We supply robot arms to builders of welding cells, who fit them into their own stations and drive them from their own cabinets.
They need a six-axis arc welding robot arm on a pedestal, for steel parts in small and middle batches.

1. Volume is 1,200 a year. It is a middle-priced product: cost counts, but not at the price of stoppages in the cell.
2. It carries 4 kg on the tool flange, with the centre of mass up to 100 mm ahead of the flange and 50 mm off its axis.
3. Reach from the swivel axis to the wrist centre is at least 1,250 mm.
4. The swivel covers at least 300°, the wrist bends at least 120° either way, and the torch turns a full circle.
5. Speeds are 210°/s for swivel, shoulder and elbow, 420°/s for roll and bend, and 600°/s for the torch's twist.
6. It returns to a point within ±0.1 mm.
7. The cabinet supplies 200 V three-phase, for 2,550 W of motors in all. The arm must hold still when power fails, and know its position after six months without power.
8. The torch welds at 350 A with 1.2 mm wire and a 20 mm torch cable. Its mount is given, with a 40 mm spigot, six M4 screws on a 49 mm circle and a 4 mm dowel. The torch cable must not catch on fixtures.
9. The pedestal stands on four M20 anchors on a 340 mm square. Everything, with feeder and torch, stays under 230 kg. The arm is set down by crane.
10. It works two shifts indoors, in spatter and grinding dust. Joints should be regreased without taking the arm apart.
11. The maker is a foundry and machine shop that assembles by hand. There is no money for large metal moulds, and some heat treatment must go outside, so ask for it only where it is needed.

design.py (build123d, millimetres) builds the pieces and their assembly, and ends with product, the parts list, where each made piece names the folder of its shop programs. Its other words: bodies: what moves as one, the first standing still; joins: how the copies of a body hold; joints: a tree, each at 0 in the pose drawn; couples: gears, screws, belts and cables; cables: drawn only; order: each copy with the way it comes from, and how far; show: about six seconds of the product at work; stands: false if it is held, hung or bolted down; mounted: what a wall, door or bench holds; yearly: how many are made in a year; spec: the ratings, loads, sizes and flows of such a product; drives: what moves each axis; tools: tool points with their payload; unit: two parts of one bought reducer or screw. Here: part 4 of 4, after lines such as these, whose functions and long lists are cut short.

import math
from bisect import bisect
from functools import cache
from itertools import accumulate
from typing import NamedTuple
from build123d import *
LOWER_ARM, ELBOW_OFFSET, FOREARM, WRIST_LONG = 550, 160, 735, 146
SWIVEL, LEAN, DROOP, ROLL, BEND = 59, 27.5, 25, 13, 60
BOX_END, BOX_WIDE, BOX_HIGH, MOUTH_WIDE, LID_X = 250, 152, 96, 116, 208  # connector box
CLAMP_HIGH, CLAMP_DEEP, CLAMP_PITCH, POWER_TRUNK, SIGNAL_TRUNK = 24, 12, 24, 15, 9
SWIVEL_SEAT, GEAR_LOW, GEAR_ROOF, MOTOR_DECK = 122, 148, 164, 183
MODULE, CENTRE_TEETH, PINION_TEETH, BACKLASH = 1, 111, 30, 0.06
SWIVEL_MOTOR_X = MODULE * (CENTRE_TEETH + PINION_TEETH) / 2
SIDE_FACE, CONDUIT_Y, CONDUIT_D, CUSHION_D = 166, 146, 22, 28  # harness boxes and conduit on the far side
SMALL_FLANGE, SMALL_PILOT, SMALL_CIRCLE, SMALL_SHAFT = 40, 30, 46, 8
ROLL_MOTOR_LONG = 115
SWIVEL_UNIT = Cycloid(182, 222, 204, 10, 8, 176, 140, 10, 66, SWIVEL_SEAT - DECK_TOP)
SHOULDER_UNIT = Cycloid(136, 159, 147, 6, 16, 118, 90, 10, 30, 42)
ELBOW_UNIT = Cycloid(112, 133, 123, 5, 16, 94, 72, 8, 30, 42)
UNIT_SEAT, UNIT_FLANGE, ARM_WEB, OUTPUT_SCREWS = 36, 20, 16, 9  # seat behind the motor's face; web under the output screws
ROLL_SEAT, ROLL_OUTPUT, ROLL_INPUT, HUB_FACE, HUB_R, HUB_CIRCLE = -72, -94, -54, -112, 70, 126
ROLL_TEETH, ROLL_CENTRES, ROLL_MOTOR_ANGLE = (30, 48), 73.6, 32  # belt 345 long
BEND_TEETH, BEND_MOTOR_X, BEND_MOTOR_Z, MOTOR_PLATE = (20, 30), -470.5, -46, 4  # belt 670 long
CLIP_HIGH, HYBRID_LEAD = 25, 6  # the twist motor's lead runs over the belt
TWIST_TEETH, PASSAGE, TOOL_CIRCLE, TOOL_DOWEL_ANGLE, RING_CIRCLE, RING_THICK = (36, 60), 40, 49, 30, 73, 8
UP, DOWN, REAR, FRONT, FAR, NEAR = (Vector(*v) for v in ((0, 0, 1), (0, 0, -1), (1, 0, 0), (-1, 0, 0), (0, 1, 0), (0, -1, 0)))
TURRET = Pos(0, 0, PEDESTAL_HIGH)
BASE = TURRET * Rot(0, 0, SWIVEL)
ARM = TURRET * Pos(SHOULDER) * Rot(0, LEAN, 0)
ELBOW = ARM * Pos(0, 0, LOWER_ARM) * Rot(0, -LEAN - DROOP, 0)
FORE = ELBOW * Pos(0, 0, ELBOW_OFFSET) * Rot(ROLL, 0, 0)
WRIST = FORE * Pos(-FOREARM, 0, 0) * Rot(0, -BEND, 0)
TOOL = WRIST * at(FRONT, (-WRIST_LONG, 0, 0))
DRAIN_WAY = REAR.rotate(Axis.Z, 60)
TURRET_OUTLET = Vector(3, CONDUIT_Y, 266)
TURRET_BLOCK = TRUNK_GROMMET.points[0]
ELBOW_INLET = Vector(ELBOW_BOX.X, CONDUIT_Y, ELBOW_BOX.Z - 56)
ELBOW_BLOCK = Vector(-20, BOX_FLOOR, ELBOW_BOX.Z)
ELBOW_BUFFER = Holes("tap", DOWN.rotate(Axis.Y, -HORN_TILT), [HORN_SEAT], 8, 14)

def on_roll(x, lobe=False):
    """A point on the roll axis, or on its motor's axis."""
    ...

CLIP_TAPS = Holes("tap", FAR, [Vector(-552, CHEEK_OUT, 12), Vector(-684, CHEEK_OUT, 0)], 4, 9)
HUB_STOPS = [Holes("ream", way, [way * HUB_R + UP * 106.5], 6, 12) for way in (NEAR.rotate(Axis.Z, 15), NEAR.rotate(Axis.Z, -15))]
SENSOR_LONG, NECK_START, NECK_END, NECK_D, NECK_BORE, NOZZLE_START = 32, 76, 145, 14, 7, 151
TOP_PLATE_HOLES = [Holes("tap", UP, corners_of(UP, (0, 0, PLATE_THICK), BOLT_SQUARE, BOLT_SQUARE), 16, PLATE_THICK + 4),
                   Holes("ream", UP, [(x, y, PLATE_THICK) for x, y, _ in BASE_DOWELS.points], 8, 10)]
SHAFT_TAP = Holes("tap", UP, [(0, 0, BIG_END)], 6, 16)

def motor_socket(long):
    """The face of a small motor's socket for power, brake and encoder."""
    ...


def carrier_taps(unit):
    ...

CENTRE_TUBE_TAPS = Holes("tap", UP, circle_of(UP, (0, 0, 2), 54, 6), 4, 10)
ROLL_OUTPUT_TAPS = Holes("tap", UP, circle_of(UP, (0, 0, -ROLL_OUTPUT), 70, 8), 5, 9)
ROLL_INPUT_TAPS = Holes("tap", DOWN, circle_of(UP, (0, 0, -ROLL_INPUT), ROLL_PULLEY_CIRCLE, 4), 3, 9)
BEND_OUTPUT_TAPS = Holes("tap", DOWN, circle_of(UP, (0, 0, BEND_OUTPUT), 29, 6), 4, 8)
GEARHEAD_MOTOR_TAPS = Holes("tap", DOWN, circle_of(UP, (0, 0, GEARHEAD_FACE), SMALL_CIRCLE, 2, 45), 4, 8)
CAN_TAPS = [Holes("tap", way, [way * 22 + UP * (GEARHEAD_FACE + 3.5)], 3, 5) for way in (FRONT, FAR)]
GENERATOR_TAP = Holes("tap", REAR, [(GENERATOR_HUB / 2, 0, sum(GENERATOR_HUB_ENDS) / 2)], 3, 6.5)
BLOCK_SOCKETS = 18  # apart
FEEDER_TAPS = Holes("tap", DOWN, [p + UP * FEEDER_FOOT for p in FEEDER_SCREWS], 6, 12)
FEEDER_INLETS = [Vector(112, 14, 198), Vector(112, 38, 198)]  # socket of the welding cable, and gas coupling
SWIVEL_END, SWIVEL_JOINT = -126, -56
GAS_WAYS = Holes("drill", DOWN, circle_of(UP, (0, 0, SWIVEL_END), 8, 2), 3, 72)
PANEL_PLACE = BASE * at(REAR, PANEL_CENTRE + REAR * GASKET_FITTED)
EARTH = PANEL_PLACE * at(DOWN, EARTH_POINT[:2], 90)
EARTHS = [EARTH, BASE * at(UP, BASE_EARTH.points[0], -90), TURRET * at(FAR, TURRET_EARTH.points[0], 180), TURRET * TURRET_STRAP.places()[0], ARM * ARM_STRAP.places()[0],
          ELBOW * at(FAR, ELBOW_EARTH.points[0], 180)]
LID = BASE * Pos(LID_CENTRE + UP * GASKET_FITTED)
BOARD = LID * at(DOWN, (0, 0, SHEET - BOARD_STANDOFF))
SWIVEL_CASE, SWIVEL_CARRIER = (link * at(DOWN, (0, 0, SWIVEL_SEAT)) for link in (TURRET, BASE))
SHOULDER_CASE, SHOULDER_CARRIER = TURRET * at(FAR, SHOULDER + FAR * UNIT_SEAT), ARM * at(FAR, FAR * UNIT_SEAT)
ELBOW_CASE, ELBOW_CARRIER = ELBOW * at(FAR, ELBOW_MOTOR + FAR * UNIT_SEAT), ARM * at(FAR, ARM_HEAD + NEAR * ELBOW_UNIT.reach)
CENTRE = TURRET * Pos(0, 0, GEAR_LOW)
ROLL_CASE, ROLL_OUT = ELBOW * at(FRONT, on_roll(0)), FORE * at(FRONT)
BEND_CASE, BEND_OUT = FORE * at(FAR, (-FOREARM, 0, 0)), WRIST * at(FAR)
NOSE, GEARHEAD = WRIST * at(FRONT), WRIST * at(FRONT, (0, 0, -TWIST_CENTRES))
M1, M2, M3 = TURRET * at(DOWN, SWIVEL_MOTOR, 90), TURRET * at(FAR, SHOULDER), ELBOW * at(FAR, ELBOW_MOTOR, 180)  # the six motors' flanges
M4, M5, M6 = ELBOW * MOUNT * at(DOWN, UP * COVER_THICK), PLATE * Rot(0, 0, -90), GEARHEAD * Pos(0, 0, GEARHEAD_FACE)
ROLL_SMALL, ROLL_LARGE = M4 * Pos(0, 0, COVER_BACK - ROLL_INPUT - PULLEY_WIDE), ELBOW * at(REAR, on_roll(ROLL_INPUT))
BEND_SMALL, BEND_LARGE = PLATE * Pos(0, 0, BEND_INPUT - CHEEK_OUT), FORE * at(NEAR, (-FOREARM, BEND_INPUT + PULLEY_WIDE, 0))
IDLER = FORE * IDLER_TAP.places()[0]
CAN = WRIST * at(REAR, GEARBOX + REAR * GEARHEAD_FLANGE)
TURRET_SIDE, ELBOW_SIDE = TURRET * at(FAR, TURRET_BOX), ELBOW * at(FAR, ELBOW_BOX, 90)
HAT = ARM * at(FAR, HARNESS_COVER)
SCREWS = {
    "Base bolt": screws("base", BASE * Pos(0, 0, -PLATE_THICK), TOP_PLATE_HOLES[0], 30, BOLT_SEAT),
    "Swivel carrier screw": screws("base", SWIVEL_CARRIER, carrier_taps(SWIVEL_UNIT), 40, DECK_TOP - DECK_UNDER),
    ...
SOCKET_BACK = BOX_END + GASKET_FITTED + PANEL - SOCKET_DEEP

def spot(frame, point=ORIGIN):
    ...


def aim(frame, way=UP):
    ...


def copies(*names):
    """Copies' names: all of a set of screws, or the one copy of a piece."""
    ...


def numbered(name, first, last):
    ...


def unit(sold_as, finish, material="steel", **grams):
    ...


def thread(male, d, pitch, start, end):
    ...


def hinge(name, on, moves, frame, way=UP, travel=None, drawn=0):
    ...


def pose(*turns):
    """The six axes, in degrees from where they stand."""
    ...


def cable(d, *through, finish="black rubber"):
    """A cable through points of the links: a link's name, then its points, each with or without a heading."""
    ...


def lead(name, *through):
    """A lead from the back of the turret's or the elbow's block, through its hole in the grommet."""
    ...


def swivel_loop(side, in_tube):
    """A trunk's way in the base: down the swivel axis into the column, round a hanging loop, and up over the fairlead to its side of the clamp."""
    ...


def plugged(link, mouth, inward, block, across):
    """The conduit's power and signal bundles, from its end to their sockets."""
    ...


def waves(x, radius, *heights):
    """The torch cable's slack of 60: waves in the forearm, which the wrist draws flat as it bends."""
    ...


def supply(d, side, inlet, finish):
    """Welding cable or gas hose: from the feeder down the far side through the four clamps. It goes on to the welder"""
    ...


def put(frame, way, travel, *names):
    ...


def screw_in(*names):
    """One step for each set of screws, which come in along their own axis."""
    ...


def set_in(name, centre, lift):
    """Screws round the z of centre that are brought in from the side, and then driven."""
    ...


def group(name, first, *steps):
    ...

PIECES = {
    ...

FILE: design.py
    **unit("hardened oversize dowel pin 8 x 24, s6", "steel", Roll_post=9),
    **unit("hardened oversize dowel pin 6 x 24, s6", "steel", Roll_stop_pin=5),
    "Neck dowel": {"bought": "ISO2338 4x10"}, "Swivel peg": {"bought": "ISO2338 4x12"},
    "Base dowel": {"bought": "ISO2338 8x20"}, "Tool dowel": {"bought": "ISO2338 4x10"}, "Earth washer": {"bought": "ISO7089 M5"}, "Standoff": {"bought": "STANDOFF M3x8"},
    **{name: {"bought": s.size, "finish": "blackened steel"} for name, s in SCREWS.items()},
}
TAPPED = {
    "Top plate": TOP_PLATE_HOLES[:1], "Swivel reducer carrier": [carrier_taps(SWIVEL_UNIT)], "Shoulder reducer carrier": [carrier_taps(SHOULDER_UNIT)],
    "Elbow reducer carrier": [carrier_taps(ELBOW_UNIT)], "Swivel reducer input": [CENTRE_TUBE_TAPS], "Swivel rotor": [SHAFT_TAP], "Shoulder rotor": [SHAFT_TAP], "Elbow rotor": [SHAFT_TAP],
    "Roll flexspline": [ROLL_OUTPUT_TAPS], "Roll wave generator": [ROLL_INPUT_TAPS], "Bend flexspline": [BEND_OUTPUT_TAPS], "Twist gearhead": [GEARHEAD_MOTOR_TAPS, *CAN_TAPS],
    "Twist wave generator": [GENERATOR_TAP], "Wire feeder": [FEEDER_TAPS]}
THREADS = {
    **{name: [t for taps in sets for t in taps.threads()] for name, sets in TAPPED.items()},
    "Buffer": [thread(True, 8, 1.25, 0, -11.2)], "Wrist buffer": [thread(True, 5, 0.8, 0, -7)], "Grease nipple": [thread(True, 6, 1, 0, -6)],
    "Lifting eye": [thread(True, 10, 1.5, 0, -17)], "Grease plug": [thread(True, 8, 1.25, 0, -8)], "Drain plug": [thread(True, 10, 1.5, 0, -10)],
    "Lead clip": [thread(True, 4, 0.7, 0, -8)], "Contact tip": [thread(True, 6, 1, 194, 187)],
    "Cable swivel stem": [thread(False, 20, 1.5, -42, -55)], "Shock sensor": [thread(True, 20, 1.5, -42, -54), thread(False, 16, 1, SENSOR_LONG, 11)],
    "Torch holder": [thread(True, 16, 1, 13, 29), thread(False, 14, 1, NECK_START, 57.5)],
    "Torch neck": [thread(True, 14, 1, 59, 73), thread(True, 12, 1, 172, 148), thread(False, 8, 1, 172, 160)],
    "Insulator": [thread(False, 12, 1, NECK_END, 176), thread(True, 18, 1, 176, 154)], "Nozzle": [thread(False, 18, 1, NOZZLE_START, 178)],
    "Tip body": [thread(True, 8, 1, 162, 170), thread(False, 6, 1, 194, 185)]}

LINKS = {
    "base": [],
    "turret": ["Turret", "Stop pin", *numbered("Cable clamp", 2, 3), "Clamp stud", "Clamp nut", *numbered("Buffer", 1, 2), *numbered("Earth lock washer", 3, 4), *numbered("Earth lug", 3, 4),
               *numbered("Cover lock washer", 1, 4), "Swivel reducer case", "Swivel O ring", "Swivel seal", "Swivel motor", *numbered("Motor O ring", 1, 2), *numbered("Lifting eye", 1, 3),
               "Grease nipple", "Grease plug-1", "Box cover", "Cover gasket", "Connector block", "Trunk grommet", "Grommet", "Shoulder motor", "Shoulder reducer case", "Shoulder O ring"],
    "swivel input": ["Swivel reducer input", "Centre gear"],
    "swivel rotor": ["Swivel rotor", "Swivel pinion", "Pinion washer", "Key-1"],
    "shoulder rotor": ["Shoulder rotor", "Shoulder input gear", "Key-2"],
    "lower arm": ["Lower arm", *numbered("Arm O ring", 1, 2), "Shoulder reducer carrier", "Elbow reducer carrier", "Harness cover", *numbered("Grease nipple", 2, 3),
                  *numbered("Arm foot washer", 1, OUTPUT_SCREWS), *numbered("Arm head washer", 1, OUTPUT_SCREWS), *numbered("Conduit cushion", 1, 2), *numbered("Harness lock washer", 1, 6),
                  "Earth lock washer-5", "Earth lug-5", *numbered("Cable clamp", 4, 5), *numbered("Clamp stud", 2, 3), *numbered("Clamp nut", 2, 3)],
    "elbow": ["Elbow housing", "Elbow reducer case", "Elbow O ring", "Elbow motor", "Motor O ring-3", *numbered("Buffer", 3, 4), "Grommet-2", "Grease nipple-4", *numbered("Grease plug", 2, 3),
              "Zero mark-1", "Box cover-2", "Cover gasket-2", "Connector block-2", "Lead grommet", "Roll O ring", *numbered("Cover lock washer", 5, 8), "Cable clamp-6", "Clamp stud-4", "Clamp nut-4",
              "Roll circular spline", "Roll seal", "Roll input seal", "Roll post", "Roll post sleeve", "Roll belt", "Roll cover", "Roll motor mount", "Roll motor", "Guide tube",
              "Feeder bracket", "Wire feeder", "Feeder cap", "Earth lock washer-6", "Earth lug-6"],
    "elbow rotor": ["Elbow rotor", "Elbow input gear", "Key-3"],
    "roll input": ["Roll wave generator", "Roll pulley"],
    "roll rotor": ["Roll rotor", "Roll motor pulley"],
    "forearm": ["Roll flexspline", "Roll hub", "Forearm tube", "Zero mark-2", "Centring ring", "Forearm head", "Bend motor", "Motor plate", "Bend belt", "Idler stud",
                "Bend circular spline", "Belt cover", "Wrist buffer", "Roll inner seal", *numbered("Roll stop pin", 1, 2), "Neck dowel", *numbered("Lead clip", 1, 2)],
    "bend input": ["Bend wave generator", "Bend pulley"],
    "bend rotor": ["Bend rotor", "Bend motor pulley"],
    "idler": ["Idler roller"],
    "wrist": ["Bend flexspline", "Wrist body", "Wrist cover", "Grease hatch", "Hatch gasket", "Small O ring", "Lead guard", "Twist plug", "Cover band", "Swivel peg", "Cable swivel",
              "Twist motor", "Motor cover", "Twist gearhead", "Twist bearing outer", "Bearing ring", "Twist rear seal", "Twist front seal"],
    "twist pinion": ["Twist flexspline", "Twist pinion", "Twist key"],
    "twist rotor": ["Twist rotor", "Twist wave generator"],
    "tool": ["Spindle", "Twist gear", "Twist bearing inner", "Tool dowel", "Shock sensor", "Cable swivel stem", "Torch holder", "Hood", "Torch neck", "Neck sleeve", "Liner", "Insulator", "Tip body",
             "Contact tip", "Nozzle"],
}


def reducer_group(joint, frame, *more):
    return group(f"{joint} reducer", [f"{joint} reducer case", f"{joint} reducer carrier", *more], put(frame, DOWN, 40, f"{joint} O ring"))


def motor_group(joint, k, frame, *steps):
    return group(f"{joint} drive", [f"{joint} motor", f"{joint} rotor"], put(frame, UP, 40, f"Motor O ring-{k}"), put(frame, REAR, 20, f"Key-{k}"), *steps)


def earthed(k, screw):
    return [*(put(EARTHS[k - 1], UP, 120, f"{name}-{k}") for name in ("Earth lock washer", "Earth lug")), *screw_in(screw)]


def washered(name):
    return [put(ARM, FAR, 60, *numbered(f"{name} washer", 1, OUTPUT_SCREWS)), *screw_in(f"{name} screw")]


# The cables are pulled in and plugged before the covers go on. The reducers are greased last: with its plug out, each is filled through its nipple until grease runs out.
# The trunks follow draw cords through tube and tunnel, and are fed down until their two marks meet the clamps; they are clamped untwisted, with the swivel pinned in mid-range.
# The base bolts are laid in from the side, and tightened through the skirt's notch before the swivel motor locks the turret.
ORDER = [
    {"put": ["Floor plate-1"]}, put(BASE, UP, 30, "Column"), put(BASE, UP, 30, "Top plate"), put(BASE, UP, 30, "Base dowel-1", "Base dowel-2"), put(BASE, UP, 30, "Fairlead"),
    reducer_group("Swivel", SWIVEL_CASE, "Swivel reducer input"),
    {"group": "swivel gearing", "steps": [{"put": ["@Swivel reducer"]}, put(CENTRE, UP, 30, "Centre gear"), *screw_in("Centre gear screw")]},
    group("base", ["Base"], put(BASE, UP, 50, "Stop pin-2", "Deck O ring"), put(BASE, UP, 30, "Stop sleeve"), put(BASE, DRAIN_WAY, 30, "Drain plug")),
    group("tube", ["Cable tube"], put(BASE, UP, 140, "Tube O ring"), put(BASE, UP, 50, "Wear sleeve")),
    group("swivel", ["Turret"], put(TURRET, DOWN, 80, "Swivel seal", "Stop pin"),
          put(TURRET, DOWN, 90, "@swivel gearing"), *screw_in("Swivel case screw"),
          put(BASE, DOWN, 80, "@base"), *screw_in("Swivel carrier screw"), put(BASE, DOWN, 210, "@tube"), *screw_in("Cable tube screw")),
    put(BASE, UP, 40, "@swivel"), *set_in("Base bolt", BASE, 45),
    put(TURRET, UP, 120, "Grease nipple-1", "Grease plug-1", *numbered("Lifting eye", 1, 3), "Grommet-1", "Buffer-1"), put(TURRET, FRONT, 30, "Buffer-2"),
    put(TURRET, UP, 120, "Cable clamp-1", "Cable clamp-2"), *screw_in("Base clamp screw", "Turret clamp screw"),
    *earthed(2, "Base earth screw"), *earthed(3, "Turret earth screw"), *earthed(4, "Turret strap screw"),
    put(TURRET, FAR, 110, "Trunk grommet"), put(TURRET, FAR, 110, "Connector block-1"), *screw_in("Turret block screw"),
    motor_group("Swivel", 1, M1, put(M1, UP, 30, "Swivel pinion"), put(M1, UP, 30, "Pinion washer"), *screw_in("Pinion screw")),
    put(M1, DOWN, 150, "@Swivel drive"), *screw_in("Swivel motor screw"),
    reducer_group("Shoulder", SHOULDER_CASE), put(M2, UP, 80, "@Shoulder reducer"), *screw_in("Shoulder case screw"),
    motor_group("Shoulder", 2, M2, put(M2, UP, 30, "Shoulder input gear"), *screw_in("Shoulder gear screw")),
    put(M2, DOWN, 90, "@Shoulder drive"), *screw_in("Shoulder motor screw"),
    group("arm", ["Lower arm"], put(ARM, NEAR, 30, "Arm O ring-1", "Arm O ring-2")),
    put(ARM, FAR, 40, "@arm"), *washered("Arm foot"), put(ARM, FAR, 60, *numbered("Grease nipple", 2, 3)), *earthed(5, "Arm strap screw"),
    reducer_group("Elbow", ELBOW_CASE),
    group("elbow", ["Elbow housing"], put(M3, UP, 180, "@Elbow reducer"), *screw_in("Elbow case screw"), put(ELBOW, ELBOW_BUFFER.way, 30, "Buffer-3"), put(ELBOW, DOWN, 30, "Grommet-2"),
          put(ELBOW, REAR, 30, "Buffer-4"), *earthed(6, "Elbow earth screw"), put(ELBOW, FAR, 110, "Lead grommet"), put(ELBOW, FAR, 110, "Connector block-2"), *screw_in("Elbow block screw"),
          put(ELBOW, UP, 30, *numbered("Grease plug", 2, 3)), put(ELBOW, FRONT, 30, "Roll post"), put(ELBOW, FRONT, 30, "Roll post sleeve")),
    put(ARM, NEAR, 130, "@elbow"), *washered("Arm head"),
    motor_group("Elbow", 3, M3, put(M3, UP, 30, "Elbow input gear"), *screw_in("Elbow gear screw")),
    put(M3, DOWN, 90, "@Elbow drive"), *screw_in("Elbow motor screw"),
    group("roll reducer", ["Roll circular spline", "Roll flexspline", "Roll wave generator", "Roll input seal", "Roll inner seal"], put(ELBOW, REAR, 30, "Roll O ring")),
    put(ELBOW, FRONT, 70, "@roll reducer"), *screw_in("Roll case screw"),
    group("hub", ["Roll hub"], *(put(ROLL_OUT, stop.way, 30, f"Roll stop pin-{k + 1}") for k, stop in enumerate(HUB_STOPS))),
    put(ELBOW, FRONT, 30, "Roll seal"), put(ELBOW, FRONT, 30, "@hub"), *screw_in("Hub screw"),
    put(ELBOW, REAR, 40, "Roll pulley"), *screw_in("Roll pulley screw"), put(ELBOW, REAR, 30, "Roll belt"),
    group("roll drive", ["Roll motor mount"], put(M4, DOWN, 60, "Roll motor", "Roll rotor"), *screw_in("Roll motor screw"), put(M4, UP, 30, "Roll motor pulley"), *screw_in("Roll set screw")),
    put(ELBOW, REAR, 30, "@roll drive"), *screw_in("Mount screw"), put(ELBOW, REAR, 30, "Roll cover"), *screw_in("Roll cover screw"),
    put(ELBOW, REAR, 100, "Guide tube"), *screw_in("Guide tube screw"),
    put(FORE, FRONT, 30, "Forearm tube"), *set_in("Forearm screw", ROLL_OUT, 21), put(FORE, FRONT, 20, "Centring ring", "Neck dowel"), put(FORE, FRONT, 20, "Forearm head"), *set_in("Neck screw", ROLL_OUT, 25),
    put(ELBOW, NEAR, 20, "Grease nipple-4", "Zero mark-1"), put(FORE, NEAR, 20, "Zero mark-2", "Wrist buffer"),
    group("bend reducer", ["Bend circular spline", "Bend flexspline", "Bend wave generator"], put(FORE, NEAR, 70, "Lead guard")),
    put(FORE, FAR, 60, "@bend reducer"), *screw_in("Bend case screw"),
    group("bend drive", ["Bend motor", "Bend rotor"], put(M5, UP, 40, "Motor plate"), *screw_in("Bend motor screw"), put(M5, UP, 30, "Bend motor pulley"), *screw_in("Bend motor set screw")),
    put(FORE, FAR, 130, "@bend drive"), *screw_in("Motor plate screw"), put(FORE, FAR, 30, "Bend belt"),
    put(FORE, FAR, 30, "Bend pulley"), put(BEND_LARGE, REAR, 25, "Bend set screw"), put(FORE, FAR, 30, "Idler stud", "Idler roller"), *screw_in("Idler screw"),
    put(FORE, FAR, 30, *numbered("Lead clip", 1, 2)),
    group("spindle", ["Spindle"], put(NOSE, DOWN, 40, "Twist bearing inner", "Twist bearing outer"), put(NOSE, DOWN, 40, "Twist gear"), put(NOSE, UP, 20, "Tool dowel")),
    group("gearhead", ["Twist gearhead", "Twist flexspline"], put(GEARHEAD, UP, 40, "Small O ring"),
          put(GEARHEAD, REAR, 20, "Twist key"), put(GEARHEAD, UP, 30, "Twist pinion"), *screw_in("Twist set screw")),
    group("twist drive", ["Twist motor", "Twist rotor"], put(M6, UP, 30, "Twist wave generator"), *screw_in("Generator set screw")),
    group("wrist", ["Wrist body"], put(NOSE, UP, 50, "Twist rear seal"), put(NOSE, UP, 50, "@spindle"), put(NOSE, UP, 30, "Bearing ring"), *screw_in("Ring screw"),
          put(NOSE, UP, 20, "Twist front seal"), put(NOSE, DOWN, 50, "@gearhead"), *screw_in("Gearhead screw"), put(NOSE, DOWN, 30, "@twist drive"),
          *screw_in("Twist motor screw"), put(CAN, UP, 140, "Motor cover"), put(CAN, FRONT, 20, "Motor cover screw-1"), put(CAN, NEAR, 20, "Motor cover screw-2"),
          put(CAN, UP, 140, "Cover band"), put(WRIST, FAR, 20, "Twist plug"), put(WRIST, NEAR, 20, "Swivel peg")),
    put(WRIST, NEAR, 30, "@wrist"), *screw_in("Wrist screw"), put(WRIST, NEAR, 60, "Wrist cover"), *screw_in("Wrist cover screw"),
    put(WRIST, NEAR, 20, "Hatch gasket"), put(WRIST, NEAR, 20, "Grease hatch"), *screw_in("Hatch screw"),
    put(FORE, FAR, 50, "Belt cover"), *screw_in("Belt cover screw"),
    group("hat", ["Harness cover"], put(HAT, DOWN, 70, *numbered("Clamp stud", 2, 3))), put(HAT, UP, 30, *numbered("Conduit cushion", 1, 2)), put(HAT, UP, 40, "@hat"),
    put(HAT, UP, 40, *numbered("Harness lock washer", 1, 6)), *screw_in("Harness cover screw"),
    *(step for k, stud, link, frame in ((1, 1, "Turret", TURRET_SIDE), (2, 4, "Elbow", ELBOW_SIDE)) for step in (
        group(f"{link} cover", [f"Box cover-{k}"], put(frame, DOWN, 40, f"Clamp stud-{stud}")), put(frame, UP, 20, f"Cover gasket-{k}"),
        put(frame, UP, 50, f"@{link} cover"), put(frame, UP, 20, *numbered("Cover lock washer", 4 * k - 3, 4 * k)), *screw_in(f"{link} cover screw"))),
    put(ARM, FAR, 40, *numbered("Cable clamp", 3, 6)), put(ARM, FAR, 20, *numbered("Clamp nut", 1, 4)),
    group("panel", ["Connector plate"], put(PANEL_PLACE, UP, 40, "Power socket", "Socket", "Earth washer"), *screw_in("Power socket screw", "Socket screw", "Earth screw"),
          *(put(EARTH, UP, 20, name) for name in ("Earth lock washer", "Earth lug", "Earth nut"))),
    put(PANEL_PLACE, UP, 20, "Panel gasket"), put(PANEL_PLACE, UP, 30, "@panel"), *screw_in("Panel screw"),
    group("lid", ["Battery lid"], put(LID, UP, 20, *(f"Standoff-{k}" for k in range(1, 5))), put(BOARD, UP, 20, "Battery board"), *screw_in("Board screw")),
    put(LID, UP, 20, "Lid gasket"), put(LID, UP, 40, "@lid"), *screw_in("Lid screw"),
    group("feeder", ["Wire feeder", "Feeder cap"], put(ELBOW, DOWN, 20, "Feeder bracket"), *screw_in("Feeder screw")), put(ELBOW, UP, 60, "@feeder"), put(ELBOW, UP, 30, "Bracket screw"),
    put(TOOL, UP, 70, "Shock sensor"), *screw_in("Tool screw"), {"put": copies("Cable swivel", "Cable swivel stem"), "path": [Vector(aim(TOOL, DOWN)) * 14, Vector(aim(WRIST, NEAR)) * 60]},
    put(TOOL, UP, 30, "Torch holder"), put(TOOL, UP, 60, "Hood"),
    put(TOOL, UP, 30, "Torch neck"), put(TOOL, UP, 110, "Neck sleeve"), put(TOOL, UP, 250, "Liner"),
    *(put(TOOL, UP, 80, name) for name in ("Insulator", "Tip body", "Contact tip", "Nozzle")),
]

product = {
    "name": "Six-axis arc welding robot",
    "yearly": 1200,
    "pieces": {name: {**piece, **({"threads": THREADS[name]} if name in THREADS else {})} for name, piece in PIECES.items()},
    "bodies": {link: copies(*names, *(name for name, s in SCREWS.items() if s.body == link)) for link, names in LINKS.items()},
    "joins": [[*copies(a, b), how] for a, b, how in (
        ("Floor plate", "Column", "weld"), ("Column", "Top plate", "weld"),  # MIG fillets all round
        ("Base dowel-1", "Top plate", "press"), ("Base dowel-2", "Top plate", "press"), ("Tool dowel", "Spindle", "press"),
        *((f"Standoff-{k}", "Battery lid", "press") for k in range(1, 5)),
        ("Swivel seal", "Turret", "press"), ("Roll seal", "Elbow housing", "press"), ("Twist rear seal", "Wrist body", "press"), ("Twist front seal", "Bearing ring", "press"),
        ("Grommet-1", "Turret", "press"), ("Grommet-2", "Elbow housing", "press"), ("Zero mark-1", "Elbow housing", "glue"), ("Zero mark-2", "Forearm tube", "glue"),
        ("Twist gear", "Spindle", "press"), ("Twist bearing inner", "Spindle", "press"),  # ground seats; the gear's holds some 100 N m
        ("Feeder cap", "Wire feeder", "press"),  # it comes fitted to the feeder
        ("Stop pin-1", "Turret", "press"), ("Stop pin-2", "Base", "press"), ("Stop sleeve", "Stop pin-2", "press"), ("Roll post", "Elbow housing", "press"), ("Roll post sleeve", "Roll post", "press"),
        *((pin, "Roll hub", "press") for pin in numbered("Roll stop pin", 1, 2)), ("Neck dowel", "Forearm tube", "press"), ("Swivel peg", "Wrist body", "press"),
        *((stud, sheet, "press") for stud, sheet in zip(numbered("Clamp stud", 1, 4), ("Box cover-1", "Harness cover", "Harness cover", "Box cover-2"))),
        ("Wear sleeve", "Cable tube", "press"), ("Lead guard", "Bend flexspline", "press"),
        ("Cover band", "Motor cover", "tie"),
        ("Trunk grommet", "Turret", "press"), ("Lead grommet", "Elbow housing", "press"), ("Hood", "Torch holder", "press"), ("Neck sleeve", "Torch neck", "press"))],
    "joints": [
        hinge("swivel", "base", "turret", SWIVEL_CASE, DOWN, (-170, 170), -SWIVEL),
        hinge("shoulder", "turret", "lower arm", SHOULDER_CASE, UP, (-155, 90), LEAN),
        hinge("elbow", "lower arm", "elbow", ELBOW_CASE, UP, (-80, 133), -LEAN - DROOP),
        hinge("roll", "elbow", "forearm", ROLL_CASE * Pos(0, 0, -ROLL_SEAT), DOWN, (-155, 155), ROLL),
        hinge("bend", "forearm", "wrist", BEND_CASE, UP, (-135, 135), -BEND),
        hinge("twist", "wrist", "tool", TOOL, UP, (-205, 205)),
        hinge("swivel input", "turret", "swivel input", CENTRE), hinge("swivel rotor", "turret", "swivel rotor", M1, DOWN),
        hinge("shoulder rotor", "turret", "shoulder rotor", M2), hinge("elbow rotor", "elbow", "elbow rotor", M3),
        hinge("roll input", "elbow", "roll input", ROLL_LARGE), hinge("roll rotor", "elbow", "roll rotor", M4, DOWN),
        hinge("bend input", "forearm", "bend input", BEND_LARGE, DOWN), hinge("bend rotor", "forearm", "bend rotor", M5), hinge("idler", "forearm", "idler", IDLER),
        hinge("twist pinion", "wrist", "twist pinion", M6), hinge("twist rotor", "wrist", "twist rotor", M6)],

    "couples": [
        *({"follows": follows, "drive": drive, "ratio": ratio, "between": copies(a, b), "unit": True} for follows, drive, ratio, a, b in (
            ("swivel input", "swivel", -32.5, "Swivel reducer input", "Swivel reducer carrier"), ("shoulder rotor", "shoulder", 141, "Shoulder input gear", "Shoulder reducer carrier"),
            ("elbow rotor", "elbow", -126, "Elbow input gear", "Elbow reducer carrier"), ("roll input", "roll", -50, "Roll wave generator", "Roll flexspline"),
            ("bend input", "bend", -50, "Bend wave generator", "Bend flexspline"))),
        {"follows": "swivel rotor", "drive": "swivel input", "ratio": -CENTRE_TEETH / PINION_TEETH, "between": copies("Swivel pinion", "Centre gear")},
        {"follows": "roll rotor", "drive": "roll input", "between": copies("Roll motor pulley", "Roll pulley"), "belt": "Roll belt-1"},
        {"follows": "bend rotor", "drive": "bend input", "between": copies("Bend motor pulley", "Bend pulley"), "belt": "Bend belt-1"},
        {"follows": "idler", "drive": "bend input", "between": copies("Idler roller", "Bend pulley"), "belt": "Bend belt-1", "crossed": True},
        {"follows": "twist pinion", "drive": "twist", "ratio": -TWIST_TEETH[1] / TWIST_TEETH[0], "between": copies("Twist pinion", "Twist gear")},
        {"follows": "twist rotor", "drive": "twist pinion", "ratio": -30, "between": copies("Twist wave generator", "Twist flexspline"), "unit": True}],
    # Motor torque x ratio x efficiency (0.8 cycloidal, 0.6 strain wave, 0.4 for the roll's large one with its seals), and no more than the reducer bears.
    "drives": [{"joint": joint.lower(), "by": copies(f"{joint} motor", f"{joint} rotor"), "rated": rated, "peak": peak, "speed": speed, "brake": True} for joint, rated, peak, speed in (
        ("Swivel", 230, 690, 210),  # 2.4 N m x 120
        ("Shoulder", 358, 1029, 210),  # 3.18 N m x 141
        ("Elbow", 160, 480, 210),  # 1.6 N m x 126
        ("Roll", 15, 45, 420),  # 0.48 N m x 80
        ("Bend", 14, 42, 420),  # 0.32 N m x 75
        ("Twist", 3.5, 7, 600))],  # 0.16 N m x 50
    "tools": [{"on": "Spindle-1", "at": spot(TOOL), "payload_kg": 4}],
    # Rails, all from the controller's cabinet, which also holds the stop button and the contactors that it opens:
    #   200 V three-phase from six amplifiers, which trip on overload, at peak 13, 20, 9, 4.5, 3 and 2 A: power socket (the shoulder on its size 8 pins, the others on size 16),
    #     power trunk (3 cores of 2.5 mm2 for the shoulder, 17 of 1.25 and the earth), turret block; the conduit's power bundle, elbow block
    #   24 V 3 A for the six brakes, which close when a stop cuts it: the same way, on the size 12 pins. 24 V 5 A for feeder and gas valve: by the signal socket
    #   5 V 1 A and data for the six encoders, and the shock sensor's stop loop: signal socket, signal trunk, the same blocks, the conduit's signal bundle;
    #     the stop loop goes on by the sensor lead, the cable swivel's slip rings and the sensor's own lead
    #   3.6 V 0.4 mA from the battery board: battery lead, signal trunk, to all encoders. Earth: 5.5 mm2 from the power socket's size 4 pins to the lugs on connector plate
    #     and base, by the trunk to the turret's lug, by a strap to the lower arm, by the conduit to the elbow's lug, and by a core of each power lead to the motors, whose bare flanges earth their links
    # Swivel, shoulder and elbow motors each take a power-and-brake lead and an encoder lead; roll, bend and twist motors one hybrid lead of 12 cores each.
    # Welding current (350 A, 60 mm2), gas and wire come from the welder to the feeder by cable, hose and wire conduit, and go on together by the torch cable.
    # The welding circuit is insulated from the arm and its earth. The wire is a consumable, and is left out.
    # Both trunks are robot cable with a PUR jacket, rated for torsion of +-360 degrees a metre. Each has 1 m free between the turret's clamp and the base's,
    #   is greased in the cable tube, and is tied nowhere between them
    "cables": [
        lead("power", ((15, 51, 216), NEAR), ((2, -7, 166), (-0.1, 0, -1)), *swivel_loop(-1, -6), ((SOCKET_BACK, -18, 35), REAR)),
        lead("signal", ((-9, 51, 216), NEAR), ((-9, 3, 176), DOWN), *swivel_loop(1, 8), ((SOCKET_BACK, 24, 35), REAR)),
        cable(3, "base", ((LID_X + 12, 26, 89.2), DOWN), ((LID_X + 12, 32, 60), DOWN), ((SOCKET_BACK, 36, 46), REAR)),  # battery lead
        cable(4, "base", ((247.1, 20, 72), NEAR), ((233, 6, 71), FRONT), ((219, -9, 64), (0, -1, -0.4)), ((SOCKET_BACK, -26, 54), REAR), finish="green rubber"),  # earth of the connector plate
        cable(4, "base", ((LID_X, -33, 13.7), REAR), ((SOCKET_BACK, -33, 22), REAR), finish="green rubber"),  # of the base
        cable(4, "turret", ((51, 87.7, 226), UP), ((41, 104, 242), (-1, 0.8, 0.2)), finish="green rubber"),  # of the turret
        cable(4, "turret", ((-22, 138, 269.7), FAR), ((-18, 156, 288), UP),
              "lower arm", ((98, 156, -9), (-1, 0, -0.1)), ((26, 156, -24), FRONT), ((-56, 154, 58), UP), ((-36, 147, 116), (1, 0, 1)), ((-12, 145.7, 148), UP), finish="green rubber"),  # of the lower arm, tied along the conduit
        cable(4, "elbow", ((-51.5, 87.7, 176), UP), ((-44, 102, 196), (1, 0.8, 0.5)), finish="green rubber"),  # of the elbow housing
        lead("swivel power", ((-19, 8, 235), NEAR), ((SWIVEL_MOTOR_X - 62, -18, MOTOR_DECK + 52), REAR)),
        lead("swivel encoder", ((-14, 4, 257), NEAR), ((SWIVEL_MOTOR_X - 62, -18, MOTOR_DECK + 74), REAR)),
        lead("shoulder power", ((-2, 36, 235), (-0.2, -1, -0.1)), ((-7, -18, 222), NEAR), ((2, -60, 254), (0, -0.3, 1)), ((-26, -66, 292), (-1, 0.1, 0.5)), ((-96, -54, 315), (-1, 0.2, 0.3))),
        lead("shoulder encoder", ((10, 36, 235), (-0.1, -1, -0.1)), ((4, -18, 220), NEAR), ((6, -76, 256), (-0.1, -0.3, 1)), ((-28, -80, 288), (-1, 0, 0.5)), ((-96, -74, 315), (-1, 0, 0.5))),
        cable(CONDUIT_D, "turret", (TURRET_OUTLET + DOWN * 8, UP), (TURRET_OUTLET + UP * 8, UP),
              "lower arm", ((96, 152, 5), (-1, 0, -0.1)), ((26, 155, -10), FRONT), ((-42, 155, 58), UP), ((-14, 155, 114), (1.3, 0, 1)), ((14, 156, 170), UP), ((14, 156, 392), UP), ((30, 155, 490), UP), ((-22, 152, 570), (-1, 0, 0.55)),
              "elbow", (ELBOW_INLET + DOWN * 8, UP), (ELBOW_INLET + UP * 8, UP)),
        *plugged("turret", TURRET_OUTLET, DOWN, TURRET_BLOCK, lambda side: (8 * side, 0, side * BLOCK_SOCKETS / 2 - 3)),
        *plugged("elbow", ELBOW_INLET, UP, ELBOW_BLOCK, lambda side: (side * BLOCK_SOCKETS / 2, 0, -13 - side)),
        lead("elbow power", ((-2, 24, 126), (0, -1, -0.7)), ((-9, -18, 108), (0, -1, -0.6)), ((-10, -44, 80), (0, -1, -1.3)), ((-14, -60, 62), (0, -1, -1.4))),
        lead("elbow encoder", ((9, 30, 132), (0, -1, -0.9)), ((2, -16, 106), (0, -1, -0.7)), ((0, -50, 82), (0, -1, -0.5)), ((-12, -84, 62), (-0.4, -1, -1.4))),
        lead("roll", ((40, 24, 184), (0.7, -1, 0)), ((66, -27, 165), (0.2, -1, -1.2)), ((ELBOW.inverse() * M4 * motor_socket(ROLL_MOTOR_LONG).location).position, NEAR.rotate(Axis.X, ROLL_MOTOR_ANGLE))),
        lead("feeder", ((0, -19, 206), NEAR)),
        lead("bend", ((-8, 30, 147), (0, -1, -0.2)), ((-30, 4, 145), FRONT), "forearm", ((-120, -10, -12), FRONT), ((-200, -20, -8), FRONT), ((-425, -16, -8), FRONT),
             ((-459, -19, -6), FRONT), ((BEND_MOTOR_X - 10, -21, BEND_MOTOR_Z + SMALL_FLANGE / 2), DOWN)),
        lead("twist", ((-12, 37, 158), NEAR), ((-33, 16, 156), FRONT), "forearm", ((-120, 15, -7), FRONT), ((-360, 22, -4), FRONT), ((-445, 22, 2), (-1, 0, 0.2)), ((-476, 56, 6), (-0.3, 1, 0)),
             *((point + (x, CLIP_HIGH, 0), FRONT) for point in CLIP_TAPS.points for x in (25, -5)), ((16.5 - FOREARM, 97.5, 0), FRONT), ((-FOREARM - 2, 79, 0), NEAR),
             "wrist", ((0, 43, 2.4), NEAR), ((0, 25.1, -16), DOWN), ((0, 26.5, -33), DOWN)),  # from the front clip on it has no jacket: its cores lie side by side in a greased braided sleeve
        lead("sensor", ((-14, 32, 172), NEAR), ((-30, 12, 170), FRONT), "forearm", ((-120, 16, 6), FRONT), ((-360, 20, 10), FRONT), ((-440, 15, 14), FRONT), ((-510, 15, 23), (-1, 0, 0.2)),
             ((-640, 13, 48), (-1, 0, 0.1)), "wrist", ((-WRIST_LONG - SWIVEL_END, 15, 0), FRONT)),
        cable(3, "tool", ((17.3, 0, -42), UP), ((17.3, 0, -3), UP)),  # the shock sensor's own lead
        supply(POWER_TRUNK, -1, FEEDER_INLETS[0], "black rubber"), supply(SIGNAL_TRUNK, 1, FEEDER_INLETS[1], "#23405e rubber"),
        cable(20, "elbow", (on_roll(56), FRONT), (on_roll(-20), FRONT), "forearm", *waves(-84, 61, 0, 36, -29, 28, 2), ((-505, 0, 9), (-1, 0, 0.2)), ((-640, 0, 46), (-1, 0, 0.1)),
              "wrist", ((-WRIST_LONG - SWIVEL_END, 0, 0), FRONT)),  # torch cable
        cable(32, "forearm", ((-456, 0, 2), FRONT), ((-505, 0, 9), (-1, 0, 0.2))),
        cable(14, "elbow", ((180, 0, 145), REAR), ((245, 0, 126), (1, 0, -0.5)), ((335, 0, 60), (0.5, 0, -1)), ((338, 0, -80), (-0.1, 0, -1)), ((292, 0, -280), (-0.3, 0, -1))),  # wire conduit; it goes on to the welder
    ],
    "order": ORDER,
    "show": [
        {"move": pose(-46.2, -22.3, 27.2, -29.7, -11, -110), "seconds": 1.1},
        {"move": pose(-36.9, -30.7, 14.1, -49.2, 19.2, -110), "seconds": 0.7},
        {"move": pose(-23.1, -19.4, 3.2, -47.2, 24.8, -55), "seconds": 0.7, "steady": True},
        {"move": pose(-5.9, -13, -2.1, -39.7, 30.6, 0), "seconds": 0.7, "steady": True},
        {"move": pose(12.4, -14.5, -0.9, -25.4, 35.7, 55), "seconds": 0.7, "steady": True},
        {"move": pose(28.5, -23.1, 6.5, -7.7, 37.6, 110), "seconds": 0.7, "steady": True},
        {"move": pose(35.6, -11.5, 18.3, -5.6, -2.8, 110), "seconds": 0.6},
        {"move": pose(0, 0, 0, 0, 0, 0), "seconds": 1},
    ],
    "stands": False,
    "mounted": ["Floor plate-1"],
    "spec": {"grams": 154000 + 45000 + 5000,
             "volts": 200, "watts": 2550,
             "flows": [{"of": "argon", "bar": 0.2, "in": spot(TOOL, GAS_WAYS.points[0] + UP * 3), "out": spot(TOOL, (6, 0, 205))}]},
}
